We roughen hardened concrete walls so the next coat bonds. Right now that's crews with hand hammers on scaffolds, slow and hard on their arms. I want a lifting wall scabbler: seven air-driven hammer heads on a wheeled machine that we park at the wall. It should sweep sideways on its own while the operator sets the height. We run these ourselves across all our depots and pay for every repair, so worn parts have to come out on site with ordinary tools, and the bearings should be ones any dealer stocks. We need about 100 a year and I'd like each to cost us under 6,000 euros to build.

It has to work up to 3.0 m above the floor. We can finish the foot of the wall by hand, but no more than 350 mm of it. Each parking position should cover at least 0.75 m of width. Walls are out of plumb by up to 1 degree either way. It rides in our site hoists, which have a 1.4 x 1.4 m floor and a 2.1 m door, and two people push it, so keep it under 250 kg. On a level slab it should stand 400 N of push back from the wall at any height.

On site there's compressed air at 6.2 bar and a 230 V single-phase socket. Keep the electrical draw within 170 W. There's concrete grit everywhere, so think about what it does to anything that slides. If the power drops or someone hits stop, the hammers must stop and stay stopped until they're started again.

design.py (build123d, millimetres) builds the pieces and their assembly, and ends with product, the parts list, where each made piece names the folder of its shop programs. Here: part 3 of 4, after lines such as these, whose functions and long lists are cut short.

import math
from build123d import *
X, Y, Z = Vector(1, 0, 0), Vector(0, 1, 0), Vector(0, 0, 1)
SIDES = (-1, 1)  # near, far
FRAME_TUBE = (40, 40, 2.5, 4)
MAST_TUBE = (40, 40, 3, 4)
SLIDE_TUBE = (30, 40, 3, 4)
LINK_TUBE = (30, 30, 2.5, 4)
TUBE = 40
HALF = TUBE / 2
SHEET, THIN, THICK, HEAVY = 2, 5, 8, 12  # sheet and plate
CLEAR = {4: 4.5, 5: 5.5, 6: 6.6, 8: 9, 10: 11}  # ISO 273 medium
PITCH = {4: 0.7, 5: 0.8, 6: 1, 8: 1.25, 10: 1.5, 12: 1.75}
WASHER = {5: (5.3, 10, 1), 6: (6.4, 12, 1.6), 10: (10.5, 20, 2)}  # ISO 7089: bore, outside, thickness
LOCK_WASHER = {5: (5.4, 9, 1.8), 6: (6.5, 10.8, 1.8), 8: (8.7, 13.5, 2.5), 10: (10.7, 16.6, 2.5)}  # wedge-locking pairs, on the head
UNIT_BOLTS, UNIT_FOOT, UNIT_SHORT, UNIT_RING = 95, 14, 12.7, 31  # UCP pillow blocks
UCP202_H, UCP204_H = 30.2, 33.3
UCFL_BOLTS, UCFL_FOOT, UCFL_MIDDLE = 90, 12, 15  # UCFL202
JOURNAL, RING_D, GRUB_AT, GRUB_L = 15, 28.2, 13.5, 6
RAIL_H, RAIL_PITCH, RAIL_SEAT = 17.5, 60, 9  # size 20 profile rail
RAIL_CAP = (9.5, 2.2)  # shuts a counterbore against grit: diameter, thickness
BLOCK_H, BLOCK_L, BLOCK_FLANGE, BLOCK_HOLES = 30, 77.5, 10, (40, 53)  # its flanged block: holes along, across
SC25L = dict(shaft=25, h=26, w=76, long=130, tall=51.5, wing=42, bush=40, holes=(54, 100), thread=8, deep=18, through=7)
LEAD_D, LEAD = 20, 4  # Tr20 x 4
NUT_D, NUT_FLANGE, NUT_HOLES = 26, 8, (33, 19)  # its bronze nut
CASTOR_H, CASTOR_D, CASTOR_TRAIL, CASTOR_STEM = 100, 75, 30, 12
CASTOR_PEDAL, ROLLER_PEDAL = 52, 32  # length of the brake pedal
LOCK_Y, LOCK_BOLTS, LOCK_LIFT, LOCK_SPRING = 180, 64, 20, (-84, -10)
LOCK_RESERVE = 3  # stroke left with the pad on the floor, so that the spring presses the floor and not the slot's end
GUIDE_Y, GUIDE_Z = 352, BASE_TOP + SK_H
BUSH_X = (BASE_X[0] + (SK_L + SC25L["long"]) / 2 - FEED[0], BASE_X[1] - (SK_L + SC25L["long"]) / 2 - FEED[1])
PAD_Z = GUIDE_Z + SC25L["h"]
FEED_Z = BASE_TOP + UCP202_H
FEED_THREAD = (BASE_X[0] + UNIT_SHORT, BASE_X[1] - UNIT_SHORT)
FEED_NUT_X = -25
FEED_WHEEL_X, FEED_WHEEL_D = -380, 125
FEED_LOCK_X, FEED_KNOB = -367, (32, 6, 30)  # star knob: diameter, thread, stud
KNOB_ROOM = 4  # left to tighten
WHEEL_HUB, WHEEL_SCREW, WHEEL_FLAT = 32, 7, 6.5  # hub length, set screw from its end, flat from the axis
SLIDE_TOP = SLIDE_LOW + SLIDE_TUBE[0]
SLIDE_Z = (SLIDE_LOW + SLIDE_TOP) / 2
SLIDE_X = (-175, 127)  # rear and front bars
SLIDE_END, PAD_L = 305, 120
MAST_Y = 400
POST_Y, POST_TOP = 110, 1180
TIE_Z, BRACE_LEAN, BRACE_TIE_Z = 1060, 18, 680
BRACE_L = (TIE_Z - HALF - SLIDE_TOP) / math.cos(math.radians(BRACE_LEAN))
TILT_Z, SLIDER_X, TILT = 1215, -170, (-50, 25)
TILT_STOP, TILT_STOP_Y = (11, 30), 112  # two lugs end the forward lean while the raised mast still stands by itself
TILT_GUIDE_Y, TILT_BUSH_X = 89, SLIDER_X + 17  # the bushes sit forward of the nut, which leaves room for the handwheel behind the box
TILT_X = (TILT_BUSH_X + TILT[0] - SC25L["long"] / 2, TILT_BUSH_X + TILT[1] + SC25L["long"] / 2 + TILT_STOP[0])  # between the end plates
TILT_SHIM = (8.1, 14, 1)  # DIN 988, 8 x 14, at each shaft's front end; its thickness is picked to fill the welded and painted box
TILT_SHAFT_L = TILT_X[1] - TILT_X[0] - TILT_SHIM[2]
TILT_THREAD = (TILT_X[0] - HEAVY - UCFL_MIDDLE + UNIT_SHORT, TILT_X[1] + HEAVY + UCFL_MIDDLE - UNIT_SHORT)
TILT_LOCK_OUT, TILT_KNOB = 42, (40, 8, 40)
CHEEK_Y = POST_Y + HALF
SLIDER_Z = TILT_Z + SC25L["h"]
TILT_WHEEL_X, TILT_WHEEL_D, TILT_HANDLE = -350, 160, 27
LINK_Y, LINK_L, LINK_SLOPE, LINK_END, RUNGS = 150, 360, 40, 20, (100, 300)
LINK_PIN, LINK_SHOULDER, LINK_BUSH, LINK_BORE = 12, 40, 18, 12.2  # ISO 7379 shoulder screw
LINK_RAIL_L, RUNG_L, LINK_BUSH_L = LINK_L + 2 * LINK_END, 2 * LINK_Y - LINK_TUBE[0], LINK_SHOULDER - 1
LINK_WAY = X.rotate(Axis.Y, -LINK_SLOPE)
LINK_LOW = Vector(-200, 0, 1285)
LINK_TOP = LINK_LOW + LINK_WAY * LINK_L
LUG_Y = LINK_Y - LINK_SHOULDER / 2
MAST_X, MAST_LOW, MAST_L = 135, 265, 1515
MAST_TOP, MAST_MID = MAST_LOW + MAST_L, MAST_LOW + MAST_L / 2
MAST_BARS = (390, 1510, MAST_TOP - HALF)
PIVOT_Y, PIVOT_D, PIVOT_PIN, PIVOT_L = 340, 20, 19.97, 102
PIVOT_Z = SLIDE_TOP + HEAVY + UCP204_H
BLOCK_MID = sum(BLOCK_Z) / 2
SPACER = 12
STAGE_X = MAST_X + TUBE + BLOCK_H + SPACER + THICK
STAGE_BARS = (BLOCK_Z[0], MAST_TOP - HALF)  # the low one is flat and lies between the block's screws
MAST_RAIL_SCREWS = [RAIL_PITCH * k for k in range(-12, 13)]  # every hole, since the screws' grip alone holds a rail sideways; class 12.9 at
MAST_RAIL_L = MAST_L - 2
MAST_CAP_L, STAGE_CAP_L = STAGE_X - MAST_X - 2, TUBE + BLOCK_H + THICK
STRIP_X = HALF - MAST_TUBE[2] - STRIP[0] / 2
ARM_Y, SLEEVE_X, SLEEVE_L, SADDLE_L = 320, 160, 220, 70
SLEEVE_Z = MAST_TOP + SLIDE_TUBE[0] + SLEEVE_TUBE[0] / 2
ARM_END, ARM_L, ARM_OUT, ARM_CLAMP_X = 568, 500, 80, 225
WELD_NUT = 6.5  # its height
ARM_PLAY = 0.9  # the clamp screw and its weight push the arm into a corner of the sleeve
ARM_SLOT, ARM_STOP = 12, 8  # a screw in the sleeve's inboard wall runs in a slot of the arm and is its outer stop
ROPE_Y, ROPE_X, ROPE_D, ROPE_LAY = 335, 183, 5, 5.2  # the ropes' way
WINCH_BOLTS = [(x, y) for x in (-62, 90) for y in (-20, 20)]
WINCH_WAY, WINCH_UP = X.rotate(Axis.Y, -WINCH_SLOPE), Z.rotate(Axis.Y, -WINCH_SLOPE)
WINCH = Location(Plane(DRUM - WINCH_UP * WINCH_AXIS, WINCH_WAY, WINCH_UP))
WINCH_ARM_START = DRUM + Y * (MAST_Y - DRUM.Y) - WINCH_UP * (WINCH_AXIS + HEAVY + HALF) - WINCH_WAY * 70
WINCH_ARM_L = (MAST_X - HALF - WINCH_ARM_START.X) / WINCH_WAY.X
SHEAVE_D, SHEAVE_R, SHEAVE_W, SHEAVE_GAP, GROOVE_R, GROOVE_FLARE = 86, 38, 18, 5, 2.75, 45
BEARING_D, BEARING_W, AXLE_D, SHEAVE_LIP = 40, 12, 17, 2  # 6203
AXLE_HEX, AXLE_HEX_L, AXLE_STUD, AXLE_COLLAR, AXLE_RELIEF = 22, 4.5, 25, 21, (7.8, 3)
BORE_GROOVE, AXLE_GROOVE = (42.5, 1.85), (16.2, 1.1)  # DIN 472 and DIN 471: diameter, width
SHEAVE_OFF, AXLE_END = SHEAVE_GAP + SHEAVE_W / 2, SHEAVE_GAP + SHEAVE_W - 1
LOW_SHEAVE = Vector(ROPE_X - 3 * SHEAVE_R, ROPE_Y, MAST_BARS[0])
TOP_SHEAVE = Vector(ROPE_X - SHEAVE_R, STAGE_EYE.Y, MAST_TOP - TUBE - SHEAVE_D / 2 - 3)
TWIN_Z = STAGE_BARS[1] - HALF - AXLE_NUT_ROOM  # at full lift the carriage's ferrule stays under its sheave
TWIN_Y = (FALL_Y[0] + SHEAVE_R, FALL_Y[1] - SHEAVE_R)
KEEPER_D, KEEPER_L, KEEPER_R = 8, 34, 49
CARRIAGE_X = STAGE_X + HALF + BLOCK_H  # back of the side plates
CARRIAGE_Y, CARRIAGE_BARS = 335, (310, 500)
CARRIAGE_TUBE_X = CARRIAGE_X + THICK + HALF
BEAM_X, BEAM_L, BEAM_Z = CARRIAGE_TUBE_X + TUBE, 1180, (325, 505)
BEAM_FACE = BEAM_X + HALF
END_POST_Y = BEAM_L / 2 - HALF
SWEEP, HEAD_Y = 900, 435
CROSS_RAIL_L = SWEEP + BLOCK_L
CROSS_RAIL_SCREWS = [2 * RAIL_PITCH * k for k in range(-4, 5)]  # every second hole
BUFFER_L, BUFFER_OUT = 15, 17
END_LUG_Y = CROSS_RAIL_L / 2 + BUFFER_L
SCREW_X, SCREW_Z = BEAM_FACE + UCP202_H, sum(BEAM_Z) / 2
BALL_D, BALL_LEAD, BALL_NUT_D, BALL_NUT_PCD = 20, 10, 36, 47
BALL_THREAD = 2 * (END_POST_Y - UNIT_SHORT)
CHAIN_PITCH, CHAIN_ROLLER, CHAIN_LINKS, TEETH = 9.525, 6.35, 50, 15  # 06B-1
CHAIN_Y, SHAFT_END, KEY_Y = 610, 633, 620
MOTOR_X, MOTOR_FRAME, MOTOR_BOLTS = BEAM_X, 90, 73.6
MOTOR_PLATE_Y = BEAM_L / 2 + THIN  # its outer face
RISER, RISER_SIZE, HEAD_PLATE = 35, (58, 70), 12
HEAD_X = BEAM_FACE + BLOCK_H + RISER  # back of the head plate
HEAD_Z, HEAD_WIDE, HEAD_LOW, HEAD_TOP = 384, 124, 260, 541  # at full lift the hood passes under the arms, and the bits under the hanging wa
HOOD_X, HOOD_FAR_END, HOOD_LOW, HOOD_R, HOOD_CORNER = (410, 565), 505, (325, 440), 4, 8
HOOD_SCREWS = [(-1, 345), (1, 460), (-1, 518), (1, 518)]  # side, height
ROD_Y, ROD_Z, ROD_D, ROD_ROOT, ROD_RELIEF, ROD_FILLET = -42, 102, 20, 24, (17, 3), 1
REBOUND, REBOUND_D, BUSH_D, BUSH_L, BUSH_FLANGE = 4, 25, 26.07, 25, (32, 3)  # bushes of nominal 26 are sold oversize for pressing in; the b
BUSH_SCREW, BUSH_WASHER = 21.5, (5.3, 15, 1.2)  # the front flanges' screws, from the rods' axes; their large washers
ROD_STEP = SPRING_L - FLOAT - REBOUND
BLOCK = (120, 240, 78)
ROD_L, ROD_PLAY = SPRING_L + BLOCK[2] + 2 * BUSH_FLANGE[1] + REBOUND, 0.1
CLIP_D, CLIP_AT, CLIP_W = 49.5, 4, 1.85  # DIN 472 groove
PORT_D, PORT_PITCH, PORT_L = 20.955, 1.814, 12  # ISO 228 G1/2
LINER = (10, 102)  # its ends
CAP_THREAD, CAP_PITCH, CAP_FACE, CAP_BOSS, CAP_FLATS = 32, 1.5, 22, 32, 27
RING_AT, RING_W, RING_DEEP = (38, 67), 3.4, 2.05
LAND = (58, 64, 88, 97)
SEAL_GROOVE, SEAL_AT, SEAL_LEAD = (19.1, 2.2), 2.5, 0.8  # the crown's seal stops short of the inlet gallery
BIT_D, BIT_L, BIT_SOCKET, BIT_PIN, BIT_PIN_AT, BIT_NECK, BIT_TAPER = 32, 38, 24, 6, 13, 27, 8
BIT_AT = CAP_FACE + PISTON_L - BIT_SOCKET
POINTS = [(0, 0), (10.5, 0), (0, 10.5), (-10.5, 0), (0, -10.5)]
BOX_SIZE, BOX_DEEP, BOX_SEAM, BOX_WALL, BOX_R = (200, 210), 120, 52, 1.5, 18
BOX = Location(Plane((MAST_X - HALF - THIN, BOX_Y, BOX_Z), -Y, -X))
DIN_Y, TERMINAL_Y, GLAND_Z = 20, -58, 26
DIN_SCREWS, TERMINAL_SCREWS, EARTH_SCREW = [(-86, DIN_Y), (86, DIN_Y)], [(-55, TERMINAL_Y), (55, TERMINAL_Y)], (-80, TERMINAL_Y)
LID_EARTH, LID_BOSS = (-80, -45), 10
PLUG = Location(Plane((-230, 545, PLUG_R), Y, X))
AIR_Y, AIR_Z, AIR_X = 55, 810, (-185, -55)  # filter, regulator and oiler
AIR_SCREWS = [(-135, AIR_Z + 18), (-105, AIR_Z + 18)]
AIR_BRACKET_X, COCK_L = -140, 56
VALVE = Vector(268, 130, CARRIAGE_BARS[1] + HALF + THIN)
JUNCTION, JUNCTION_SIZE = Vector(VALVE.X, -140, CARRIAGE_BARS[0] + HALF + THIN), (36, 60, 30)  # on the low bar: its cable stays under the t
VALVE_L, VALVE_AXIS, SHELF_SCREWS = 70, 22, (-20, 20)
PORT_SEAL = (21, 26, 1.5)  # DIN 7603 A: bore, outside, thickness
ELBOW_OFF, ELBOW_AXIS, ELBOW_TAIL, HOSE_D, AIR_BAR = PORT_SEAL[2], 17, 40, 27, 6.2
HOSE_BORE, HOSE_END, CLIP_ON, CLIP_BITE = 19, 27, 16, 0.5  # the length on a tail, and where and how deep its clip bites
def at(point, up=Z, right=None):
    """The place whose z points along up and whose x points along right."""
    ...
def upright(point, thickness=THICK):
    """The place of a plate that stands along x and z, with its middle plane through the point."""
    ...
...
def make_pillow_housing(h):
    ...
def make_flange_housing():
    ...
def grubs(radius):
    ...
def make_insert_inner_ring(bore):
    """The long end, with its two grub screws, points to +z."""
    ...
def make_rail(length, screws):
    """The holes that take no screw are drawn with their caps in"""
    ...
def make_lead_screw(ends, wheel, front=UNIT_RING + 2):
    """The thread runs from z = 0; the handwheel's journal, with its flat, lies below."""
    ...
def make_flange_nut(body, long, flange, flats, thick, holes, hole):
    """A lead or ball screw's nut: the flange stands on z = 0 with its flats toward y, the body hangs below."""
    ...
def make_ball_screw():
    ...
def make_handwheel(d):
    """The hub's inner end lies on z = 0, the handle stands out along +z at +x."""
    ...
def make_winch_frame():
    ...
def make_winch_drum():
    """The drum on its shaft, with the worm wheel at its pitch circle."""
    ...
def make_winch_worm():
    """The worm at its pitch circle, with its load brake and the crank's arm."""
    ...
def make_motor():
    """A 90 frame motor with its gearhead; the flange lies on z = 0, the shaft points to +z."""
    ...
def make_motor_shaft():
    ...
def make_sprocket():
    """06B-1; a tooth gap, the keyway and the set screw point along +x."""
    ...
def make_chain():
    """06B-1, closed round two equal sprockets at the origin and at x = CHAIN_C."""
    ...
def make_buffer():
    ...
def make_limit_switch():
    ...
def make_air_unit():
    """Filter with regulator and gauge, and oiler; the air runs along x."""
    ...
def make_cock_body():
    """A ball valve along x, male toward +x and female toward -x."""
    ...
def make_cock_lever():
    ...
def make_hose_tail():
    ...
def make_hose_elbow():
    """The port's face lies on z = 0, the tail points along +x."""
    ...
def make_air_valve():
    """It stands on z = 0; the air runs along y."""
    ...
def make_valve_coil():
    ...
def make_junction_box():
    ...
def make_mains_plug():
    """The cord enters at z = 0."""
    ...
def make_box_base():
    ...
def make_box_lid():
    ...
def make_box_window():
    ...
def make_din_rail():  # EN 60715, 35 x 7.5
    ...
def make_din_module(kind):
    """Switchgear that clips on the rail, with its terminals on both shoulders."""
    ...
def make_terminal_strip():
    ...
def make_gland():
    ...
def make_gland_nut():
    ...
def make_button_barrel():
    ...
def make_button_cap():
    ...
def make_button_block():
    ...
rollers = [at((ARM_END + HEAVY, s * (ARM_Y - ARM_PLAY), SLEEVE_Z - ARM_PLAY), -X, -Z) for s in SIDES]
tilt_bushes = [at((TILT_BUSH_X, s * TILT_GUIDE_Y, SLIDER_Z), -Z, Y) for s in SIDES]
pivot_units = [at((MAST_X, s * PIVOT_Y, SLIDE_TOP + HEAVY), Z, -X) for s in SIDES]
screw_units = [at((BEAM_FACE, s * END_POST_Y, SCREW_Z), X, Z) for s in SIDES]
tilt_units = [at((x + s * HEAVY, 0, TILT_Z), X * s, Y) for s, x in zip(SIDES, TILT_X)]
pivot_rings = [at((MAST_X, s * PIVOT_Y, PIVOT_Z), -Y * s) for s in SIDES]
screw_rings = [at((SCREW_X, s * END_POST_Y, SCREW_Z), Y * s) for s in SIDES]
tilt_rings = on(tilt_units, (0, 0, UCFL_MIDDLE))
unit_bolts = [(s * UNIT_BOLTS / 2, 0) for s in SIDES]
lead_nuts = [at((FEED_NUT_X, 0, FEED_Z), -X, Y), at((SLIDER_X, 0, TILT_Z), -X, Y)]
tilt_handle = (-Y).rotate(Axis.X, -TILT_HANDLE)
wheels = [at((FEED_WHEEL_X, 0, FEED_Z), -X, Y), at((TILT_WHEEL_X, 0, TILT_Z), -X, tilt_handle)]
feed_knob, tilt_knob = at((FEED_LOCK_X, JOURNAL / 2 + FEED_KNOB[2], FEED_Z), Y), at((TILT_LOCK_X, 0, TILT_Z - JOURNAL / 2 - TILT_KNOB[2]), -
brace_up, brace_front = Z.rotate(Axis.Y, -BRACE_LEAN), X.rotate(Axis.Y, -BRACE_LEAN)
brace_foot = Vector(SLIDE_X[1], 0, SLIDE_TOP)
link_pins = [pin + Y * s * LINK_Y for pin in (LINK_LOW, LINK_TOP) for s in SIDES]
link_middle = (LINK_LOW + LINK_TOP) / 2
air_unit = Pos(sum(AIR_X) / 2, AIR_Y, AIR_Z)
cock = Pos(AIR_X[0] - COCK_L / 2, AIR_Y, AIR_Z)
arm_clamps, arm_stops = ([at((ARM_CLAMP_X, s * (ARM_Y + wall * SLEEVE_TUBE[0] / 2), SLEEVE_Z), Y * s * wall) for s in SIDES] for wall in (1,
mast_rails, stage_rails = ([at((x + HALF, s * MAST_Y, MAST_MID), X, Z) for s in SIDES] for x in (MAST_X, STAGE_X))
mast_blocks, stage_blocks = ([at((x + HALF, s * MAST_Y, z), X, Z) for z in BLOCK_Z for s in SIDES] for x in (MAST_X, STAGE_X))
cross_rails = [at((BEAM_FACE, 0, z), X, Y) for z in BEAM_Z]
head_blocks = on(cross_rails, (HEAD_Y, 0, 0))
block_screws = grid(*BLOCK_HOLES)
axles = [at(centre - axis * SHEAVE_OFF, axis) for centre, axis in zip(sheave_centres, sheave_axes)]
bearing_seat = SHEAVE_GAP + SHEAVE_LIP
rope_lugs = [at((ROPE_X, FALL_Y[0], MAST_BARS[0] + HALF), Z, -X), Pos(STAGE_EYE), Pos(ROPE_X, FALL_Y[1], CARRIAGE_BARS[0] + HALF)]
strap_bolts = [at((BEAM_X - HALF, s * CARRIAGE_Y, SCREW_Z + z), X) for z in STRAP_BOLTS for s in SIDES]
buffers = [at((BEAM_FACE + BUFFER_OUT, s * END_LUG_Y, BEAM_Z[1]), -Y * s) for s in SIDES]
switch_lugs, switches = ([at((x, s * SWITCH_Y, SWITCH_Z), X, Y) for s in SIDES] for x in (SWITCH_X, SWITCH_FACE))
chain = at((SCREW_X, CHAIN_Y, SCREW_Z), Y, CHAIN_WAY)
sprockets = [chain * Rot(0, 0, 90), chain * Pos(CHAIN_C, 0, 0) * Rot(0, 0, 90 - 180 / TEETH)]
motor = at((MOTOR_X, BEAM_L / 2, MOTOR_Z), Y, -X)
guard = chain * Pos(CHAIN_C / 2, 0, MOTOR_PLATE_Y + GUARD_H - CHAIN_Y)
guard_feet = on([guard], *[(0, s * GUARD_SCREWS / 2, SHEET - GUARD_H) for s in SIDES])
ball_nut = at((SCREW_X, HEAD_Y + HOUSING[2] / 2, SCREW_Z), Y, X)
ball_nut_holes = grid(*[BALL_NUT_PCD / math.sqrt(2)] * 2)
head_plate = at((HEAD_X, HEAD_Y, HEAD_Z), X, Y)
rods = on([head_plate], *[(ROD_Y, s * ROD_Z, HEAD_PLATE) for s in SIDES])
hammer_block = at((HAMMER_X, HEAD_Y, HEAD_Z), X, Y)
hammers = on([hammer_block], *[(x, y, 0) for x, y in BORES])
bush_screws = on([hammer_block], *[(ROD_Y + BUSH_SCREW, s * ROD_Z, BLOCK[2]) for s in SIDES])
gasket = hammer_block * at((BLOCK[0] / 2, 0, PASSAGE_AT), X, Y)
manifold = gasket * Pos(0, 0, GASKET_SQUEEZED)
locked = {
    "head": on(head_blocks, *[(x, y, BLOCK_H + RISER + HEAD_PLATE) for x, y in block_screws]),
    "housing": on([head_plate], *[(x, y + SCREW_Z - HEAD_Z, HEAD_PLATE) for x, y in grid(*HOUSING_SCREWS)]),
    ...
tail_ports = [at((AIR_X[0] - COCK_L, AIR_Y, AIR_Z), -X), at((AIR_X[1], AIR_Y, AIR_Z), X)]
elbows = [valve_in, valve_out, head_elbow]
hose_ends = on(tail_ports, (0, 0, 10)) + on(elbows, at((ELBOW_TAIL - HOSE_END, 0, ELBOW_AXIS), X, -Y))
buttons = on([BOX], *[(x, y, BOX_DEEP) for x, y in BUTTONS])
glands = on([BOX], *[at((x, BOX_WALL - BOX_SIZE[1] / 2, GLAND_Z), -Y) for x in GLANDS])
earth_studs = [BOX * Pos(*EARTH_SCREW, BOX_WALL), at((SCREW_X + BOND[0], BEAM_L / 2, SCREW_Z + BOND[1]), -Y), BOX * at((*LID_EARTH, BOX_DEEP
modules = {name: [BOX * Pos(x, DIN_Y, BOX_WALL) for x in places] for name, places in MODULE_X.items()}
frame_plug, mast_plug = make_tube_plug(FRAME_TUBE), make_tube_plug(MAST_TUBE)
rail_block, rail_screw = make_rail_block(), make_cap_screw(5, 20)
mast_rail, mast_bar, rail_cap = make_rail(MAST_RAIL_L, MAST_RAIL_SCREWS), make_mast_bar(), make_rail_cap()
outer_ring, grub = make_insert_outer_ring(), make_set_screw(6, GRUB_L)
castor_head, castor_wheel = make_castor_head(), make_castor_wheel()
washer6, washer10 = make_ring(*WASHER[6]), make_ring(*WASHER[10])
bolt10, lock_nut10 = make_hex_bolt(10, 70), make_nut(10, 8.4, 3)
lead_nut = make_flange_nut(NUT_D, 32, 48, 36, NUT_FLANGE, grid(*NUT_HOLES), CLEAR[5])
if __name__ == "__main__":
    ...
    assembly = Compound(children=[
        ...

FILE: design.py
        feed_knob * make_star_knob(*FEED_KNOB),  # Feed lock knob-1
        # Slide and tower
        *placed(make_slide_side(), [at(((SLIDE_X[0] - HALF + SLIDE_END) / 2, s * MAST_Y, SLIDE_Z), X, Z) for s in SIDES]),  # Slide side
        *placed(make_slide_bar(), [at((x, 0, SLIDE_Z), Y, -Z) for x in SLIDE_X]),  # Slide bar
        at((sum(SLIDE_X) / 2, 0, SLIDE_Z), X, -Z) * make_slide_spine(),  # Slide spine-1
        *placed(make_tube_plug(SLIDE_TUBE), [at((x, s * MAST_Y, SLIDE_Z), X * end, Z) for s in SIDES for end, x in zip(SIDES, (SLIDE_X[0] - HALF, SLIDE_END))]),  # Slide plug
        *placed(make_bush_pad(), [at((x, s * GUIDE_Y, PAD_Z), Z, Y * s) for x in BUSH_X for s in SIDES]),  # Bush pad
        *placed(make_pivot_pad(), [at((MAST_X, s * PIVOT_Y, SLIDE_TOP), Z, X * s) for s in SIDES]),  # Pivot pad
        at((FEED_NUT_X, 0, FEED_Z), X, Y) * make_feed_nut_bracket(),  # Feed nut bracket-1
        *placed(make_post(), [Pos(SLIDE_X[0], s * POST_Y, (SLIDE_TOP + POST_TOP) / 2) for s in SIDES]),  # Post
        at((SLIDE_X[0] + TUBE, 0, TIE_Z), Y) * make_post_tie(),  # Post tie-1
        *placed(frame_plug, [Pos(SLIDE_X[0], s * POST_Y, POST_TOP) for s in SIDES]),  # Post plug
        *placed(frame_plug, [at((SLIDE_X[0] + TUBE, s * CHEEK_Y, TIE_Z), Y * s) for s in SIDES]),  # Tie plug
        *placed(make_brace(), [at(brace_foot + Y * s * POST_Y + brace_up * BRACE_L / 2, brace_up, brace_front) for s in SIDES]),  # Brace
        at(brace_foot + brace_up * (BRACE_TIE_Z - SLIDE_TOP) / brace_up.Z, Y, -brace_up) * make_brace_tie(),  # Brace tie-1
        *placed(make_cheek(), [upright((SLIDE_X[0], s * (CHEEK_Y + THIN / 2), TILT_Z), THIN) for s in SIDES]),  # Cheek
        *placed(make_tilt_end_plate(), [at((x, 0, TILT_Z), X, Y) for x in (TILT_X[0] - HEAVY, TILT_X[1])]),  # Tilt end plate
        *placed(make_tilt_stop(), [upright((TILT_X[1] - TILT_STOP[0] / 2, s * TILT_STOP_Y, TILT_Z)) for s in SIDES]),  # Tilt stop
        upright((AIR_BRACKET_X, POST_Y - HALF - THIN / 2, AIR_SCREWS[0][1]), THIN) * make_air_bracket(),  # Air bracket-1
        # Tilt gear
        *placed(make_tilt_shaft(), [at((TILT_X[0], s * TILT_GUIDE_Y, TILT_Z), X) for s in SIDES]),  # Tilt shaft
        *placed(make_ring(*TILT_SHIM), [at((TILT_X[0] + TILT_SHAFT_L, s * TILT_GUIDE_Y, TILT_Z), X) for s in SIDES]),  # Tilt shaft shim
        *placed(make_cap_screw(8, 25), [at((x + end * HEAVY, s * TILT_GUIDE_Y, TILT_Z), X * end) for s in SIDES for end, x in zip(SIDES, TILT_X)]),  # Tilt shaft screw
        *placed(make_ball_bush(**SC25L), tilt_bushes),  # Tilt bush
        *placed(washer6, on(tilt_bushes, *[(x, y, SC25L["wing"]) for x, y in grid(*SC25L["holes"])])),  # Tilt bush washer
        *placed(make_cap_screw(6, 50), on(tilt_bushes, *[(x, y, SC25L["wing"] + WASHER[6][2]) for x, y in grid(*SC25L["holes"])])),  # Tilt bush screw
        Pos(TILT_BUSH_X, 0, SLIDER_Z) * make_slider_plate(),  # Slider plate-1
        at((SLIDER_X, 0, TILT_Z), X, Y) * make_tilt_nut_bracket(),  # Tilt nut bracket-1
        *placed(make_slider_lug(), [upright(LINK_LOW + Y * s * (LUG_Y - THICK / 2)) for s in SIDES]),  # Slider lug
        at((TILT_THREAD[0], 0, TILT_Z), X, tilt_handle) * make_lead_screw(TILT_THREAD, TILT_WHEEL_X, TILT_LOCK_OUT + 6),  # Tilt screw-1
        lead_nuts[1] * lead_nut,  # Tilt nut-1
        *placed(make_flange_housing(), tilt_units),  # Tilt bearing housing
        *placed(outer_ring, tilt_rings),  # Tilt bearing outer ring
        *placed(make_insert_inner_ring(JOURNAL), tilt_rings),  # Tilt bearing inner ring
        *placed(grub, on(tilt_rings, *grubs(JOURNAL / 2 + GRUB_L))),  # Tilt bearing grub screw
        *placed(make_hex_bolt(10, 25), on(tilt_units, *[(s * UCFL_BOLTS / 2, 0, UCFL_FOOT) for s in SIDES])),  # Tilt bearing bolt
        wheels[1] * make_handwheel(TILT_WHEEL_D),  # Tilt handwheel-1
        Pos(tilt_knob.position + Z * KNOB_ROOM) * make_tilt_lock_lug(),  # Tilt lock lug-1
        tilt_knob * make_star_knob(*TILT_KNOB),  # Tilt lock knob-1
        *placed(make_link_rail(), [at(link_middle + Y * s * LINK_Y, LINK_WAY, Y) for s in SIDES]),  # Link rail
        *placed(make_link_rung(), [at(LINK_LOW + LINK_WAY * along, Y, -LINK_WAY) for along in RUNGS]),  # Link rung
        *placed(make_link_bush(), [at(pin, Y) for pin in link_pins]),  # Link bush
        *placed(make_tube_plug(LINK_TUBE), [at(link_middle + Y * s * LINK_Y + LINK_WAY * end * LINK_RAIL_L / 2, LINK_WAY * end, Y) for s in SIDES for end in SIDES]),  # Link plug
        *placed(make_shoulder_screw(), [at(pin + Y * s * LINK_SHOULDER / 2, Y * s) for pin, s in zip(link_pins, SIDES * 2)]),  # Link pin
        *placed(make_nut(10, 5), [at(pin - Y * s * (LINK_SHOULDER / 2 + THICK), -Y * s) for pin, s in zip(link_pins, SIDES * 2)]),  # Link nut
        # Fixed mast
        *placed(make_mast_upright(), [Pos(MAST_X, s * MAST_Y, MAST_MID) for s in SIDES]),  # Mast upright
        *placed(make_upright_strip(), [Pos(x + STRIP_X, s * MAST_Y, MAST_MID) for x in (MAST_X, STAGE_X) for s in SIDES]),  # Upright strip
        *placed(mast_bar, [at((MAST_X, 0, z), Y, -Z) for z in MAST_BARS]),  # Mast bar
        *placed(make_mast_cap(), [Pos(MAST_X - HALF + MAST_CAP_L / 2, s * MAST_Y, z) for s in SIDES for z in (MAST_LOW - THICK, MAST_TOP)]),  # Mast cap
        *placed(make_pivot_pin(), [at((MAST_X, s * (MAST_Y + HALF), PIVOT_Z), -Y * s) for s in SIDES]),  # Pivot pin
        *placed(make_mast_lug(), [upright(LINK_TOP + Y * s * (LUG_Y - THICK / 2)) for s in SIDES]),  # Mast lug
        upright(LOW_SHEAVE - Y * (SHEAVE_OFF + HEAVY / 2), HEAVY) * make_low_sheave_lug(),  # Low sheave lug-1
        upright(TOP_SHEAVE - Y * (SHEAVE_OFF + HEAVY / 2), HEAVY) * make_top_sheave_lug(),  # Top sheave lug-1
        *placed(make_rope_lug(), rope_lugs[:2]),  # Rope lug
        *placed(make_rope_keeper(), [at(LOW_SHEAVE - Z * KEEPER_R - Y * (SHEAVE_OFF + HEAVY), Y), *[at((ROPE_X + SHEAVE_OFF + THICK, y, TWIN_Z + KEEPER_R), -X) for y in TWIN_Y]]),  # Rope keeper
        at(WINCH_ARM_START + WINCH_WAY * WINCH_ARM_L / 2, WINCH_WAY, WINCH_UP) * make_winch_arm(),  # Winch arm-1
        at(WINCH_ARM_START, -WINCH_WAY, Y) * mast_plug,  # Winch arm plug-1
        WINCH * Pos(0, 0, -HEAVY) * make_winch_plate(),  # Winch plate-1
        BOX * Pos(0, 0, -THIN) * make_box_plate(),  # Box plate-1
        *placed(make_pillow_housing(UCP204_H), pivot_units),  # Pivot bearing housing
        *placed(outer_ring, pivot_rings),  # Pivot bearing outer ring
        *placed(make_insert_inner_ring(PIVOT_D), pivot_rings),  # Pivot bearing inner ring
        *placed(grub, on(pivot_rings, *grubs(PIVOT_PIN / 2 + GRUB_L))),  # Pivot bearing grub screw
        *placed(washer10, on(pivot_units, *[(x, y, UNIT_FOOT) for x, y in unit_bolts])),  # Pivot bearing washer
        *placed(make_hex_bolt(10, 30), on(pivot_units, *[(x, y, UNIT_FOOT + WASHER[10][2]) for x, y in unit_bolts])),  # Pivot bearing bolt
        *placed(mast_rail, mast_rails),  # Mast rail
        *placed(rail_screw, on(mast_rails, *[(z, 0, RAIL_SEAT) for z in MAST_RAIL_SCREWS])),  # Mast rail screw
        *placed(rail_cap, on(mast_rails, *[(z, 0, RAIL_H) for z in MAST_RAIL_SCREWS])),  # Mast rail cap
        *placed(rail_block, mast_blocks),  # Mast block
        # Moving mast
        *placed(make_stage_upright(), [Pos(STAGE_X, s * MAST_Y, MAST_MID) for s in SIDES]),  # Stage upright
        at((STAGE_X, 0, STAGE_BARS[0]), Y, -Z) * make_stage_low_bar(),  # Stage low bar-1
        at((STAGE_X, 0, STAGE_BARS[1]), Y, -Z) * mast_bar,  # Stage top bar-1
        *placed(make_stage_cap(), [Pos(STAGE_X - HALF + STAGE_CAP_L / 2, s * MAST_Y, z) for s in SIDES for z in (MAST_LOW - THICK, MAST_TOP)]),  # Stage cap
        *placed(make_stage_plate(), [at((STAGE_X - HALF - THICK, s * MAST_Y, BLOCK_MID), X, Y) for s in SIDES]),  # Stage plate
        *placed(make_block_spacer(), on(mast_blocks, Pos(0, 0, BLOCK_H) * Rot(0, 0, 90))),  # Block spacer
        *placed(make_cap_screw(6, 30), on(mast_blocks, *[(x, y, BLOCK_H + SPACER + THICK) for x, y in block_screws])),  # Stage screw
        at((STAGE_X - HALF - THICK, sum(TWIN_Y) / 2, TWIN_Z), X, Y) * make_twin_sheave_lug(),  # Twin sheave lug-1
        *placed(mast_rail, stage_rails),  # Stage rail
        *placed(rail_screw, on(stage_rails, *[(z, 0, RAIL_SEAT) for z in MAST_RAIL_SCREWS])),  # Stage rail screw
        *placed(rail_cap, on(stage_rails, *[(z, 0, RAIL_H) for z in MAST_RAIL_SCREWS])),  # Stage rail cap
        *placed(rail_block, stage_blocks),  # Stage block
        # Top arms
        *placed(make_saddle(), [at((STAGE_X, s * ARM_Y, MAST_TOP + SLIDE_TUBE[0] / 2), X, Z) for s in SIDES]),  # Saddle
        *placed(make_sleeve(), [at((SLEEVE_X, s * ARM_Y, SLEEVE_Z), X, Y * s) for s in SIDES]),  # Sleeve
        *placed(make_weld_nut(), arm_clamps + arm_stops),  # Clamp weld nut
        *placed(make_nut(8, 4), on(arm_clamps, (0, 0, WELD_NUT))),  # Clamp lock nut
        *placed(make_hex_bolt(8, 20), [at((ARM_CLAMP_X, s * (ARM_Y - ARM_PLAY + HALF + 20), SLEEVE_Z), Y * s) for s in SIDES]),  # Arm clamp screw
        *placed(make_hex_bolt(ARM_STOP, 16), on(arm_stops, (0, 0, WELD_NUT))),  # Arm stop screw
        *placed(make_arm(), [at(roller.position - X * (HEAVY + ARM_L / 2), -X, -Y * s) for roller, s in zip(rollers, SIDES)]),  # Arm
        *placed(make_arm_plate(), rollers),  # Arm plate
        *placed(mast_plug, on(rollers, (0, 0, HEAVY + ARM_L))),  # Arm plug
        *placed(castor_head, rollers),  # Wall roller head
        *placed(make_castor_fork(ROLLER_PEDAL), rollers),  # Wall roller fork
        *placed(castor_wheel, rollers),  # Wall roller wheel
        # Winch and sheaves
        WINCH * make_winch_frame(),  # Winch frame-1
        WINCH * make_winch_drum(),  # Winch drum-1
        WINCH * make_winch_worm(),  # Winch crank-1
        *placed(make_hex_bolt(10, 16), on([WINCH], *[(x, y, 4) for x, y in WINCH_BOLTS])),  # Winch bolt
        *placed(make_sheave_axle(), axles),  # Sheave axle
        *placed(lock_nut10, [axle * at((0, 0, -lug_thickness), -Z) for axle, lug_thickness in zip(axles, (HEAVY, HEAVY, THICK, THICK))]),  # Sheave axle nut
        *placed(make_sheave(), on(axles, (0, 0, SHEAVE_GAP))),  # Sheave
        *placed(make_ring(AXLE_D, 24.4, BEARING_W), on(axles, (0, 0, bearing_seat))),  # Sheave bearing inner ring
        *placed(make_ring(24.5, BEARING_D, BEARING_W), on(axles, (0, 0, bearing_seat))),  # Sheave bearing outer ring

        *placed(make_circlip(BORE_GROOVE[0], -3.9, 1.75, 6), on(axles, (0, 0, bearing_seat + BEARING_W))),  # Sheave circlip
        *placed(make_circlip(AXLE_GROOVE[0], 2.3, 1, 2), on(axles, (0, 0, bearing_seat + BEARING_W))),  # Axle circlip
        *placed(make_eye_bolt(), on(rope_lugs, Pos(0, 0, THICK) * Rot(0, 0, 90))),  # Eye bolt
        *placed(make_nut(10, 8.4), on(rope_lugs, at((0, 0, 0), -Z))),  # Eye bolt nut
        # Lift carriage
        *placed(make_carriage_plate(), [at((CARRIAGE_X + (1 - s) * THICK / 2, s * MAST_Y, BLOCK_MID), X * s, Y * s) for s in SIDES]),  # Carriage plate
        *placed(make_cap_screw(6, 16), on(stage_blocks, *[(x, y, BLOCK_H + THICK) for x, y in block_screws])),  # Carriage screw
        *placed(make_carriage_upright(), [Pos(CARRIAGE_TUBE_X, s * CARRIAGE_Y, sum(CARRIAGE_BARS) / 2) for s in SIDES]),  # Carriage upright
        *placed(make_carriage_bar(), [at((CARRIAGE_TUBE_X, 0, z), Y, -Z) for z in CARRIAGE_BARS]),  # Carriage bar
        *placed(mast_plug, [at((CARRIAGE_TUBE_X, s * CARRIAGE_Y, z + end * HALF), Z * end) for s in SIDES for end, z in zip(SIDES, CARRIAGE_BARS)]),  # Carriage plug
        rope_lugs[2] * make_carriage_rope_lug(),  # Carriage rope lug-1
        *placed(make_shelf(), [Pos(shelf - Z * THIN) for shelf in (VALVE, JUNCTION)]),  # Shelf
        # Rail
        *placed(make_beam(), [at((BEAM_X, 0, z), Y, X) for z in BEAM_Z]),  # Beam
        *placed(make_beam_strip(), [at((BEAM_X + STRIP_X, 0, z), Y, X) for z in BEAM_Z]),  # Beam strip
        *placed(make_end_post(), [Pos(BEAM_X, s * END_POST_Y, SCREW_Z) for s in SIDES]),  # End post
        *placed(make_strap(), [at((BEAM_X - HALF, s * CARRIAGE_Y, SCREW_Z), X, Y) for s in SIDES]),  # Strap
        *placed(bolt10, on(strap_bolts, (0, 0, THICK))),  # Strap bolt
        *placed(lock_nut10, on(strap_bolts, at((0, 0, -TUBE - THICK), -Z))),  # Strap nut
        *placed(mast_plug, [at((BEAM_X, s * BEAM_L / 2, z), Y * s) for z in BEAM_Z for s in SIDES][:3]),  # Beam plug
        *placed(make_buffer_lug(), [upright((BEAM_FACE + BUFFER_OUT, s * (END_LUG_Y + THICK / 2), BEAM_Z[1])) for s in SIDES]),  # Buffer lug
        *placed(make_switch_lug(), switch_lugs),  # Switch lug
        *placed(make_buffer(), buffers),  # Buffer
        *placed(make_limit_switch(), switches),  # Limit switch
        *placed(make_nut(12, 6), on(switch_lugs, (0, 0, THICK), at((0, 0, 0), -Z))),  # Switch nut
        *placed(make_rail(CROSS_RAIL_L, CROSS_RAIL_SCREWS), cross_rails),  # Cross rail
        *placed(rail_screw, on(cross_rails, *[(y, 0, RAIL_SEAT) for y in CROSS_RAIL_SCREWS])),  # Cross rail screw
        *placed(rail_cap, on(cross_rails, *[(y, 0, RAIL_H) for y in CROSS_RAIL_SCREWS])),  # Cross rail cap
        *placed(rail_block, head_blocks),  # Head block
        # Traverse drive
        *placed(make_pillow_housing(UCP202_H), screw_units),  # Screw bearing housing
        *placed(outer_ring, screw_rings),  # Screw bearing outer ring
        *placed(make_insert_inner_ring(JOURNAL), screw_rings),  # Screw bearing inner ring
        *placed(grub, on(screw_rings, *grubs(JOURNAL / 2 + GRUB_L))),  # Screw bearing grub screw
        *placed(washer10, on(screw_units, *[(x, y, UNIT_FOOT) for x, y in unit_bolts])),  # Screw bearing washer
        *placed(bolt10, on(screw_units, *[(x, y, UNIT_FOOT + WASHER[10][2]) for x, y in unit_bolts])),  # Screw bearing bolt
        *placed(lock_nut10, on(screw_units, *[at((x, y, -TUBE), -Z) for x, y in unit_bolts])),  # Screw bearing nut
        sprockets[0] * Pos(0, 0, -CHAIN_Y) * make_ball_screw(),  # Ball screw-1
        ball_nut * Rot(0, 0, 90) * make_flange_nut(BALL_NUT_D, 44, 58, 44, 10, ball_nut_holes, CLEAR[6]),  # Ball nut-1
        *placed(make_cap_screw(6, 20), on(locked["nut"], (0, 0, LOCK_WASHER[6][2]))),  # Ball nut screw
        upright((SCREW_X, MOTOR_PLATE_Y - THIN / 2, SCREW_Z), THIN) * make_motor_plate(),  # Motor plate-1
        motor * make_motor(),  # Gear motor-1
        sprockets[1] * Pos(0, 0, BEAM_L / 2 - CHAIN_Y) * make_motor_shaft(),  # Gear motor shaft-1
        *placed(washer6, on([motor], *[(x, y, THIN) for x, y in grid(MOTOR_BOLTS, MOTOR_BOLTS)])),  # Motor washer
        *placed(make_hex_bolt(6, 16), on([motor], *[(x, y, THIN + WASHER[6][2]) for x, y in grid(MOTOR_BOLTS, MOTOR_BOLTS)])),  # Motor screw
        *placed(make_key(), on(sprockets, at((JOURNAL / 2 - 3, 0, KEY_Y - CHAIN_Y), X, Z))),  # Key
        *placed(make_sprocket(), sprockets),  # Sprocket
        *placed(make_set_screw(5, 8), on(sprockets, at((JOURNAL / 2 + 2 + 8, 0, 12.5), X))),  # Sprocket set screw
        chain * make_chain(),  # Chain-1
        guard * make_chain_guard(),  # Chain guard-1
        *placed(make_ring(*WASHER[5]), guard_feet),  # Guard washer
        *placed(make_cap_screw(5, 8), on(guard_feet, (0, 0, WASHER[5][2]))),  # Guard screw
        # Head carriage
        *placed(make_riser(), on(head_blocks, (0, 0, BLOCK_H))),  # Riser
        ball_nut * make_nut_housing(),  # Nut housing-1
        head_plate * make_head_plate(),  # Head plate-1
        *placed(make_cap_screw(6, 60), on(locked["head"], (0, 0, LOCK_WASHER[6][2]))),  # Head screw
        *placed(make_cap_screw(6, 25), on(locked["housing"], (0, 0, LOCK_WASHER[6][2]))),  # Housing screw
        *placed(make_ring(*LOCK_WASHER[6]), locked["nut"] + locked["head"] + locked["housing"]),  # Lock washer M6
        *placed(make_ring(*LOCK_WASHER[8]), locked["stop"]),  # Lock washer M8
        *placed(make_ring(*LOCK_WASHER[10]), locked["rod"]),  # Lock washer M10
        *placed(make_float_rod(), rods),  # Float rod
        *placed(make_cap_screw(10, 30), on(locked["rod"], (0, 0, LOCK_WASHER[10][2]))),  # Rod screw
        *placed(make_float_spring(), rods),  # Float spring
        *placed(make_rebound_washer(), on(rods, (0, 0, ROD_STEP), (0, 0, ROD_L - REBOUND))),  # Rebound washer
        *placed(make_ring(8.4, 24, 2), on(rods, (0, 0, ROD_L))),  # Stop washer
        *placed(make_cap_screw(8, 35), on(locked["stop"], (0, 0, LOCK_WASHER[8][2]))),  # Stop screw
        Pos(HOOD_X[0], HEAD_Y, HEAD_TOP) * make_hood(),  # Hood-1
        *placed(make_button_screw(5, 10), [at((HEAD_X + HEAD_PLATE / 2, HEAD_Y + s * (HEAD_WIDE / 2 + SHEET), z), Y * s) for s, z in HOOD_SCREWS]),  # Hood screw
        # Hammer block
        hammer_block * make_hammer_block(),  # Hammer block-1
        *placed(make_float_bush(), [place for s in SIDES for place in on([hammer_block], (ROD_Y, s * ROD_Z, 0), at((ROD_Y, s * ROD_Z, BLOCK[2]), -Z))]),  # Float bush
        *placed(make_ring(*WASHER[5]), on(bush_screws, *[(0, 0, k * WASHER[5][2]) for k in range(BUSH_FLANGE[1])])),  # Bush packing washer
        *placed(make_ring(*BUSH_WASHER), on(bush_screws, (0, 0, BUSH_FLANGE[1]))),  # Bush washer
        *placed(make_cap_screw(5, 16), on(bush_screws, (0, 0, BUSH_FLANGE[1] + BUSH_WASHER[2]))),  # Bush screw
        gasket * make_manifold_gasket(),  # Manifold gasket-1
        manifold * make_manifold(),  # Manifold-1
        *placed(make_ring(*LOCK_WASHER[5]), locked["manifold"]),  # Lock washer M5
        *placed(make_cap_screw(5, 35), on(locked["manifold"], (0, 0, LOCK_WASHER[5][2]))),  # Manifold screw
        *placed(make_cylinder_liner(), hammers),  # Cylinder liner
        *placed(make_liner_cap(), hammers),  # Liner cap
        *placed(make_o_ring(42), on(hammers, (0, 0, RING_AT[0] + RING_W / 2))),  # Rear O-ring
        *placed(make_o_ring(38), on(hammers, (0, 0, RING_AT[1] + RING_W / 2))),  # Front O-ring
        *placed(make_wiper(), on(hammers, (0, 0, LAND[3]))),  # Wiper seal
        *placed(make_circlip(CLIP_D, -4.4, 1.75, 7.3), on(hammers, (0, 0, CLIP_AT + CLIP_W - 1.75))),  # Liner circlip
        *placed(make_piston(), on(hammers, (0, 0, CAP_FACE))),  # Piston
        *placed(make_piston_seal(), on(hammers, (0, 0, CAP_FACE + SEAL_AT + 0.1))),  # Piston seal
        *placed(make_bit(), on(hammers, (0, 0, BIT_AT))),  # Bit
        *placed(make_spring_pin(), on(hammers, at((0, 0, BIT_AT + BIT_PIN_AT), X))),  # Bit pin
        *placed(make_point(), on(hammers, *[(x, y, BIT_AT + BIT_L) for x, y in POINTS])),  # Carbide point
        # Air
        air_unit * make_air_unit(),  # Air unit-1
        *placed(make_cap_screw(6, 16), [at((x, POST_Y - HALF, z), Y) for x, z in AIR_SCREWS]),  # Air unit screw
        cock * make_cock_body(),  # Ball valve body-1
        cock * make_cock_lever(),  # Ball valve lever-1
        *placed(make_ring(*PORT_SEAL), tail_ports + elbows),  # Sealing ring
        *placed(make_hose_tail(), on(tail_ports, (0, 0, PORT_SEAL[2]))),  # Hose tail
        Pos(VALVE) * make_air_valve(),  # Solenoid valve-1
        Pos(VALVE) * make_valve_coil(),  # Solenoid coil-1
        *placed(make_cap_screw(5, 12), [at(shelf + Y * y - Z * THIN, -Z) for shelf in (VALVE, JUNCTION) for y in SHELF_SCREWS]),  # Shelf screw
        *placed(make_hose_elbow(), elbows),  # Hose elbow
        *placed(make_ring(HOSE_BORE, HOSE_D, HOSE_END), hose_ends),  # Hose end
        *placed(make_hose_clip(), on(hose_ends, (0, 0, CLIP_ON))),  # Hose clip
        # Electrics
        Pos(JUNCTION) * make_junction_box(),  # Junction box-1
        PLUG * make_mains_plug(),  # Mains plug-1
        BOX * make_box_base(),  # Box base-1
        BOX * make_box_lid(),  # Box lid-1
        BOX * make_box_window(),  # Box window-1
        *placed(make_button_screw(4, 8), on([BOX], *[at((0, s * BOX_SIZE[1] / 2, BOX_SEAM + 6), Y * s) for s in SIDES])),  # Lid screw
        BOX * Pos(0, DIN_Y, BOX_WALL) * make_din_rail(),  # DIN rail-1
        *placed(make_button_screw(5, 8), on([BOX], *[(x, y, BOX_WALL + 1) for x, y in DIN_SCREWS])),  # DIN rail screw
        *placed(make_din_module("breaker"), modules["breaker"]),  # Breaker
        *placed(make_din_module("supply"), modules["supply"]),  # Power supply
        *placed(make_din_module("relay"), modules["relay"]),  # Relay
        *placed(make_din_module("inverter"), modules["inverter"]),  # Inverter
        BOX * Pos(0, TERMINAL_Y, BOX_WALL) * make_terminal_strip(),  # Terminal strip-1
        *placed(make_cap_screw(4, 12), on([BOX], *[(x, y, BOX_WALL + 5) for x, y in TERMINAL_SCREWS])),  # Terminal strip screw
        *placed(make_ring(5.3, 10, 1), earth_studs),  # Earth ring terminal
        *placed(make_button_screw(5, 8), on(earth_studs, (0, 0, 1))),  # Earth screw
        *placed(make_gland(), glands),  # Cable gland
        *placed(make_gland_nut(), on(glands, at((0, 0, -BOX_WALL), -Z))),  # Gland nut
        *placed(make_button_barrel(), buttons),  # Button barrel
        *placed(make_button_block(), on(buttons, (0, 0, -BOX_WALL))),  # Button contacts
        *placed(make_button_cap(), buttons[::2]),  # Start button
        buttons[1] * make_button_cap(),  # Stop button-1
    ])

    # ------------------------------------------------------------ pieces
    def made(folder, material="mild steel S235", finish="black paint", **more):
        return {"folder": folder, "material": material, "finish": finish, **more}

    def unit(name, material, finish, grams, *threads, **more):
        return {"bought": name, "material": material, "finish": finish, "grams": grams, **({"threads": list(threads)} if threads else {}), **more}

    def thread(male, d, start, end, pitch=None):
        return {"male": male, "d": d, "pitch": pitch or PITCH[d], "from": start, "to": end}

    def port(face, inward):
        return thread(False, PORT_D, Vector(face), Vector(face) + inward * (PORT_L + 2), PORT_PITCH)

    def bearing_unit(name, sold_as, grams, bore=JOURNAL):
        grub_holes = [thread(False, 6, a.position, b.position) for a, b in zip(grubs(RING_D / 2), grubs(bore / 2))]
        return {f"{name} bearing housing": unit(sold_as, "cast iron", "black paint", grams),
                f"{name} bearing outer ring": unit(sold_as, "bearing steel 100Cr6", "bright steel", 88),
                f"{name} bearing inner ring": unit(sold_as, "bearing steel 100Cr6", "bright steel", 90, *grub_holes),
                f"{name} bearing grub screw": unit(sold_as, "steel 45H", "blackened steel", 1, thread(True, 6, (0, 0, 0), (0, 0, -GRUB_L)))}

    def guide(rail, block, length):
        sold_as = f"profile rail 20 with flanged carriages, double seals and scrapers, {length:g} long, 17.8 kN"
        return {rail: unit(sold_as, "bearing steel", "ground steel", round(2.21 * length)),
                block: unit(sold_as, "bearing steel", "blackened steel", 400, *[thread(False, 6, (x, y, BLOCK_H), (x, y, BLOCK_H - BLOCK_FLANGE)) for x, y in block_screws])}

    def castor(name, brake):
        sold_as = f"swivel castor 75 x 25, nylon wheel with polyurethane tread, stem M12 x 25, {brake}, 150 kg"
        return {f"{name} head": unit(sold_as, "zinc steel", "zinc steel", 69, thread(True, CASTOR_STEM, (0, 0, 0), (0, 0, 25))),
                f"{name} fork": unit(sold_as, "zinc steel", "zinc steel", 156),
                f"{name} wheel": unit(sold_as, "PA6", "#b4b2ac plastic", 70)}

    def lead_screw(name, ends, grams):
        sold_as = f"trapezoidal lead screw Tr20 x 4 with bronze flange nut, self-locking, thread {ends[1] - ends[0]:.0f} long, ends machined"
        return {f"{name} screw": unit(sold_as, "steel C45", "blackened steel", grams, thread(True, LEAD_D, (0, 0, 0), (0, 0, ends[1] - ends[0]), LEAD)),
                f"{name} nut": unit(sold_as, "phosphor bronze", "bronze", 140, thread(False, LEAD_D, (0, 0, -32), (0, 0, NUT_FLANGE), LEAD))}

    def handwheel(d, grams):
        return unit(f"handwheel {d} with revolving handle, bore 15", "aluminium A356", "black paint", grams, thread(False, 6, (16, 0, WHEEL_SCREW), (JOURNAL / 2, 0, WHEEL_SCREW)))

    def star_knob(d, screw, stud, grams):
        return unit(f"star knob {d}, M{screw}x{stud} stud with brass tip, DIN 6336", "steel", "black plastic", grams, thread(True, screw, (0, 0, 0), (0, 0, -stud)))

    def lock_washer(d):
        bore, outside, thick = LOCK_WASHER[d]
        return unit(f"wedge-lock washer pair M{d}, {bore} x {outside} x {thick}", "steel", "zinc steel", d / 6)

    def plug(size):
        return unit(f"ribbed tube end plug {size[0]} x {size[1]}, wall {size[2]}", "LDPE", "black plastic", 9)

    def standard(names):
        return {name: {"bought": size} for size, pieces in names.items() for name in pieces}

    LOCK = f"pedal floor lock, {CASTOR_H} high, {CASTOR_H + LOCK_RESERVE} extended, pad sprung down with 50 N, pedal latches up"
    WORM_WINCH = "hand winch with self-locking worm gearbox 20:1, load brake and overload clutch set to 230 kg, 5 mm rope"
    BALL_SCREW = f"ball screw and nut {BALL_D} x {BALL_LEAD} with scraper seals, thread {BALL_THREAD:.0f} long, ends machined"
    GEAR_MOTOR = "three-phase gear motor 230 V 60 W 0.5 A, 90 frame, parallel-shaft gearhead 3:1, 450 rpm, with thermal cut-out"
    COCK = "ball valve, R1/2 taper male and G1/2 female, lever, DN 15, 30 bar"
    SOLENOID = "solenoid valve 3/2 NC G1/2, 24 V 8 W, 10 bar, with silencer and plug with free-wheeling diode"
    BUTTON = "industrial push button 22 mm, 1 NO + 1 NC, 10 A"
    LID = "steel enclosure lid 200 x 210 with louvres and window"
    GLAND = "cable gland M16 x 1.5 with lock nut, for 5 to 10 cable"
    male_port = thread(True, PORT_D, (0, 0, 0), (0, 0, -PORT_L), PORT_PITCH)
    pieces = {
        **{name: made(name.lower().replace(" ", "_")) for name in (
            "Base rear bar", "Base front bar", "Base side", "Castor boss", "Support boss", "Crush tube M8", "Crush tube M10",
            "Slide side", "Slide bar", "Slide spine", "Bush pad", "Pivot pad", "Feed nut bracket",
            "Post", "Post tie", "Brace", "Brace tie", "Cheek", "Tilt end plate", "Tilt stop", "Air bracket", "Slider plate", "Tilt nut bracket", "Slider lug",
            "Link rail", "Link rung", "Link bush", "Mast upright", "Upright strip", "Mast bar", "Mast cap", "Pivot pin", "Mast lug", "Low sheave lug", "Top sheave lug",
            "Rope lug", "Rope keeper", "Winch arm", "Winch plate", "Box plate", "Stage upright", "Stage low bar", "Stage cap", "Stage plate", "Twin sheave lug",
            "Saddle", "Sleeve", "Arm", "Arm plate", "Carriage plate", "Carriage upright", "Carriage bar", "Carriage rope lug", "Shelf",
            "Feed lock lug", "Tilt lock lug", "Beam", "Beam strip", "End post", "Strap", "Buffer lug", "Switch lug", "Motor plate", "Chain guard", "Head plate")},
        "Stage top bar": made("mast_bar"),
        "Feed shaft": made("feed_shaft", "hardened shaft steel", "ground steel"),
        "Tilt shaft": made("tilt_shaft", "hardened shaft steel", "ground steel"),
        "Block spacer": made("block_spacer", "aluminium 6061-T6", "aluminium"),
        "Sheave": made("sheave", "steel C45", "blackened steel"),
        "Sheave axle": made("sheave_axle", "steel C45", "blackened steel", threads=[thread(True, 10, (0, 0, -3), (0, 0, -AXLE_STUD))]),
        "Riser": made("riser", "aluminium 6061-T6", "aluminium"),
        "Nut housing": made("nut_housing", "aluminium 6061-T6", "aluminium"),
        "Float rod": made("float_rod", "steel C45", "ground steel"),
        "Float spring": made("float_spring", "spring steel", "blackened steel"),
        "Rebound washer": made("rebound_washer", "rubber NBR", "black rubber"),
        "Hood": made("hood", finish="#d8323a paint"),
        "Hammer block": made("hammer_block", "steel C45", "blackened steel"),
        "Manifold gasket": made("manifold_gasket", "rubber NBR", "black rubber"),
        "Manifold": made("manifold", "aluminium 6061-T6", "aluminium"),
        "Cylinder liner": made("cylinder_liner", "case-hardening steel 16MnCr5", "steel", threads=[thread(False, CAP_THREAD, (0, 0, LINER[0]), (0, 0, CAP_FACE - 2), CAP_PITCH)]),
        "Liner cap": made("liner_cap", "steel C45", "blackened steel", threads=[thread(True, CAP_THREAD, (0, 0, LINER[0] + 2.5), (0, 0, CAP_FACE), CAP_PITCH)]),
        "Piston": made("piston", "case-hardening steel 16MnCr5", "ground steel"),
        "Bit": made("bit", "alloy steel 42CrMo4", "steel"),

        **castor("Castor", "total brake"),
        **castor("Wall roller", "total brake with short pedal"),
        "Floor lock body": unit(LOCK, "mild steel S235", "black paint", 420, *[thread(False, 8, (0, s * LOCK_BOLTS / 2, 0), (0, s * LOCK_BOLTS / 2, -THICK)) for s in SIDES]),
        "Floor lock foot": unit(LOCK, "mild steel S235", "black paint", 380),
        "Floor lock pedal": unit(LOCK, "zinc steel", "zinc steel", 65),
        "Floor lock spring": unit(LOCK, "spring steel", "blackened steel", 28),
        "Tilt shaft shim": unit("shim ring 8 x 14 x 1, steel, DIN 988", "steel strip, cold rolled", "steel", 0.8),
        "Shaft support": unit("shaft support SK25 with clamp screw", "aluminium", "black paint", 130),
        **{f"{name} bush": unit("housed linear ball bush 25 long, sealed, block 76 x 130 x 51.5, 1570 N running, 3140 N standing", "aluminium", "black paint", 1200) for name in ("Feed", "Tilt")},
        **bearing_unit("Feed", "sealed pillow block UCP202 with two grub screws, shaft 15", 490),
        **bearing_unit("Screw", "sealed pillow block UCP202 with two grub screws, shaft 15", 490),
        **bearing_unit("Pivot", "sealed pillow block UCP204 with two grub screws, shaft 20", 500, PIVOT_D),
        **bearing_unit("Tilt", "sealed oval flange bearing UCFL202 with two grub screws, shaft 15", 290),
        **lead_screw("Feed", FEED_THREAD, 1450),
        **lead_screw("Tilt", TILT_THREAD, 660),
        "Feed handwheel": handwheel(FEED_WHEEL_D, 480),
        "Tilt handwheel": handwheel(TILT_WHEEL_D, 690),
        "Feed lock knob": star_knob(*FEED_KNOB, 16),
        "Tilt lock knob": star_knob(*TILT_KNOB, 34),
        "Clamp weld nut": unit("weld nut DIN 929 M8", "mild steel S235", "black paint", 6, thread(False, 8, (0, 0, 0), (0, 0, WELD_NUT))),
        **{f"Lock washer M{d}": lock_washer(d) for d in LOCK_WASHER},
        "Hose end": unit(f"air hose {HOSE_BORE} x {HOSE_D}, oil-resistant, 20 bar: its end on a tail", "rubber NBR", "black rubber", 10),
        "Hose clip": unit("worm-drive hose clip DIN 3017, 20 to 32, 9 wide", "stainless steel 304", "stainless steel", 14),
        **guide("Mast rail", "Mast block", MAST_RAIL_L),
        **guide("Stage rail", "Stage block", MAST_RAIL_L),
        **guide("Cross rail", "Head block", CROSS_RAIL_L),
        **{f"{name} rail cap": unit(f"cap for a profile rail's counterbore, {RAIL_CAP[0]} x {RAIL_CAP[1]}, press fit", "acetal (POM)", "grey plastic", 0.2) for name in ("Mast", "Stage", "Cross")},
        "Link pin": unit("shoulder screw ISO 7379 12 x 40, M10", "steel 12.9", "blackened steel", 58, thread(True, 10, (0, 0, -LINK_SHOULDER), (0, 0, -LINK_SHOULDER - 16))),
        "Winch frame": unit(WORM_WINCH, "mild steel S235", "#b9784f paint", 2400),
        "Winch drum": unit(WORM_WINCH, "mild steel S235", "#5a5f86 paint", 1500),
        "Winch crank": unit(WORM_WINCH, "mild steel S235 with a plastic grip", "blackened steel", 950),
        "Sheave circlip": unit("bore circlip DIN 472 40 x 1.75, groove 42.5 x 1.85", "spring steel", "blackened spring steel", 4.7, flexible=True),
        "Axle circlip": unit("shaft circlip DIN 471 17 x 1, groove 16.2 x 1.1", "spring steel", "blackened spring steel", 0.8, flexible=True),
        "Eye bolt": unit("eye bolt DIN 580 M10, 230 kg", "steel C15", "zinc steel", 93, thread(True, 10, (0, 0, 0), (0, 0, -17))),
        "Buffer": unit("rubber buffer 20 x 15, stud M6 x 10", "rubber NR", "black rubber", 12, thread(True, 6, (0, 0, 0), (0, 0, -10))),
        "Limit switch": unit("inductive proximity switch M12 x 1, 4 mm on all metals, 24 V 200 mA", "brass", "nickel", 30, thread(True, 12, (0, 0, 0), (0, 0, -45), 1)),
        "Ball screw": unit(BALL_SCREW, "bearing steel", "bright steel", 2700, thread(True, BALL_D, (0, 0, -BALL_THREAD / 2), (0, 0, BALL_THREAD / 2), BALL_LEAD)),
        "Ball nut": unit(BALL_SCREW, "bearing steel", "grey steel", 350, thread(False, BALL_D, (0, 0, -44), (0, 0, 10), BALL_LEAD)),
        "Gear motor": unit(GEAR_MOTOR, "aluminium A380", "#b5b8b6 paint", 4100, *[thread(False, 6, (x, y, 0), (x, y, -15)) for x, y in grid(MOTOR_BOLTS, MOTOR_BOLTS)]),
        "Gear motor shaft": unit(GEAR_MOTOR, "steel C45", "bright steel", 100),
        "Key": unit("parallel key DIN 6885 A 5 x 5 x 20", "steel C45", "bright steel", 4),
        "Sprocket": unit("sprocket 06B-1, 15 teeth, bore 15 with keyway and M5 set screw hole", "steel C45", "blackened steel", 168, thread(False, 5, (17, 0, 12.5), (9.8, 0, 12.5))),
        "Chain": unit(f"roller chain 06B-1, simplex, {CHAIN_LINKS} pitches, with connecting link", "steel", "grey steel", 195),
        "Stop washer": unit("large washer ISO 7093 M8", "steel", "zinc steel", 6),
        "Bush washer": unit("large washer ISO 7093 M5", "steel", "zinc steel", 1.5),
        "Float bush": unit("flanged sintered bronze bush 20 x 26 x 25, flange 32 x 3", "sintered bronze", "bronze", 42),
        "Wiper seal": unit("rod scraper seal 22 x 30 x 5/6.5, sprung lip of filled PTFE, metal-cased, press fit, 5 m/s", "PTFE", "brown plastic", 4),
        "Piston seal": unit("scarf-cut piston ring 24 x 20 x 2, filled PTFE, 5 m/s", "PTFE", "brown plastic", 0.6, flexible=True),
        "Liner circlip": unit("bore circlip DIN 472 47 x 1.75, groove 49.5 x 1.85", "spring steel", "blackened spring steel", 6.5, flexible=True),
        "Bit pin": unit("spring pin ISO 8752 6 x 30", "spring steel", "blackened spring steel", 4),
        "Carbide point": unit("carbide point 7 x 12, conical, mining grade", "tungsten carbide", "grey steel", 5),
        "Air unit": unit("filter, regulator and oiler G1/2 with gauge, 10 bar, 3000 l/min", "aluminium A380", "#9a9c92 paint", 1100,
                         *[port(X * s * (AIR_X[1] - AIR_X[0]) / 2, -X * s) for s in SIDES],
                         *[thread(False, 6, (x - sum(AIR_X) / 2, 30, z - AIR_Z), (x - sum(AIR_X) / 2, 16, z - AIR_Z)) for x, z in AIR_SCREWS]),
        "Ball valve body": unit(COCK, "brass", "nickel", 170, port(-X * COCK_L / 2, X), thread(True, PORT_D, X * COCK_L / 2, X * (COCK_L / 2 + PORT_L), PORT_PITCH)),
        "Ball valve lever": unit(COCK, "steel", "zinc steel", 50),
        "Sealing ring": unit("copper sealing ring DIN 7603 A 21 x 26 x 1.5", "copper", "copper", 2.5),
        "Hose tail": unit("hose tail G1/2 male for 19 hose", "brass", "brass", 60, male_port),
        "Hose elbow": unit("swivel hose elbow G1/2 male for 19 hose", "brass", "brass", 114, male_port),
        "Solenoid valve": unit(SOLENOID, "brass", "brass", 620, *[port(Y * s * VALVE_L / 2 + Z * VALVE_AXIS, -Y * s) for s in SIDES], *[thread(False, 5, (0, y, 0), (0, y, 10)) for y in SHELF_SCREWS]),
        "Solenoid coil": unit(SOLENOID, "PA6-GF30", "black plastic", 130),
        "Junction box": unit("junction box for 24 V, IP65, 60 x 36 x 30, with terminals, four cord grips and two M5 brass inserts", "PC V0", "black plastic", 55, *[thread(False, 5, (0, y, 0), (0, y, 10)) for y in SHELF_SCREWS]),
        "Mains plug": unit("earthed mains plug 250 V 10 A with cord grip", "PVC", "black plastic", 55),
        "Box base": unit("steel enclosure base 200 x 210", "steel DC01", "#9c9f9e paint", 1050,
                         *[thread(False, 4, (0, s * (BOX_SIZE[1] / 2 - BOX_WALL), BOX_SEAM + 6), (0, s * (BOX_SIZE[1] / 2 - BOX_WALL - 5), BOX_SEAM + 6)) for s in SIDES]),
        "Box lid": unit(LID, "steel DC01", "#9c9f9e paint", 1080, thread(False, 5, (*LID_EARTH, BOX_DEEP - BOX_WALL - LID_BOSS), (*LID_EARTH, BOX_DEEP - BOX_WALL))),
        "Box window": unit(LID, "PC", "clear", 9),
        "DIN rail": unit("DIN rail EN 60715 35 x 7.5, 186 long", "zinc steel", "zinc steel", 62),
        "Breaker": unit("residual-current circuit breaker with overload trip, 1P+N, C6, 30 mA type F, 230 V", "PA6 V0", "white plastic", 120),
        "Power supply": unit("DIN rail power supply 230 V to 24 V, 1 A", "PC V0", "grey plastic", 150),
        "Relay": unit("DIN rail relay, coil 24 V 0.9 W, 4 changeover contacts 6 A 250 V", "PA6 V0", "grey plastic", 90),
        "Inverter": unit("frequency inverter, rail-mounted, 230 V single phase to three phase, 100 W 0.8 A, with safe torque off, over-torque trip set to 27% of the motor's torque and live on the 0.4 s ramps, and ready contact", "PC V0", "grey plastic", 500),
        "Terminal strip": unit("terminal strip, 12 ways, 2.5 mm2, 400 V 20 A", "PA6 V0", "black plastic", 70),
        "Earth ring terminal": unit("ring terminal M5, 1.5 mm2", "copper", "tin", 0.5),
        "Cable gland": unit(GLAND, "PA6", "grey plastic", 7, thread(True, 16, (0, 0, 0), (0, 0, -8), 1.5)),
        "Gland nut": unit(GLAND + ", nut", "PA6", "grey plastic", 2, thread(False, 16, (0, 0, 0), (0, 0, 5), 1.5)),
        "Button barrel": unit(BUTTON, "PA6", "black plastic", 12, thread(True, 22, (0, 0, -1), (0, 0, -16), 1.5)),
        "Start button": unit(BUTTON, "PC", "black plastic", 2.5),
        "Stop button": unit(BUTTON, "PC", "red plastic", 2.5),
        "Button contacts": unit("contact block with mounting nut for a 22 mm push button, 1 NO + 1 NC, 10 A", "PA6", "grey plastic", 25, thread(False, 22, (0, 0, 0), (0, 0, -16), 1.5)),
        **{f"{name} plug": plug(FRAME_TUBE) for name in ("Base", "Post", "Tie")},
        **{f"{name} plug": plug(MAST_TUBE) for name in ("Winch arm", "Arm", "Carriage", "Beam")},
        "Slide plug": plug(SLIDE_TUBE),
        "Link plug": plug(LINK_TUBE),
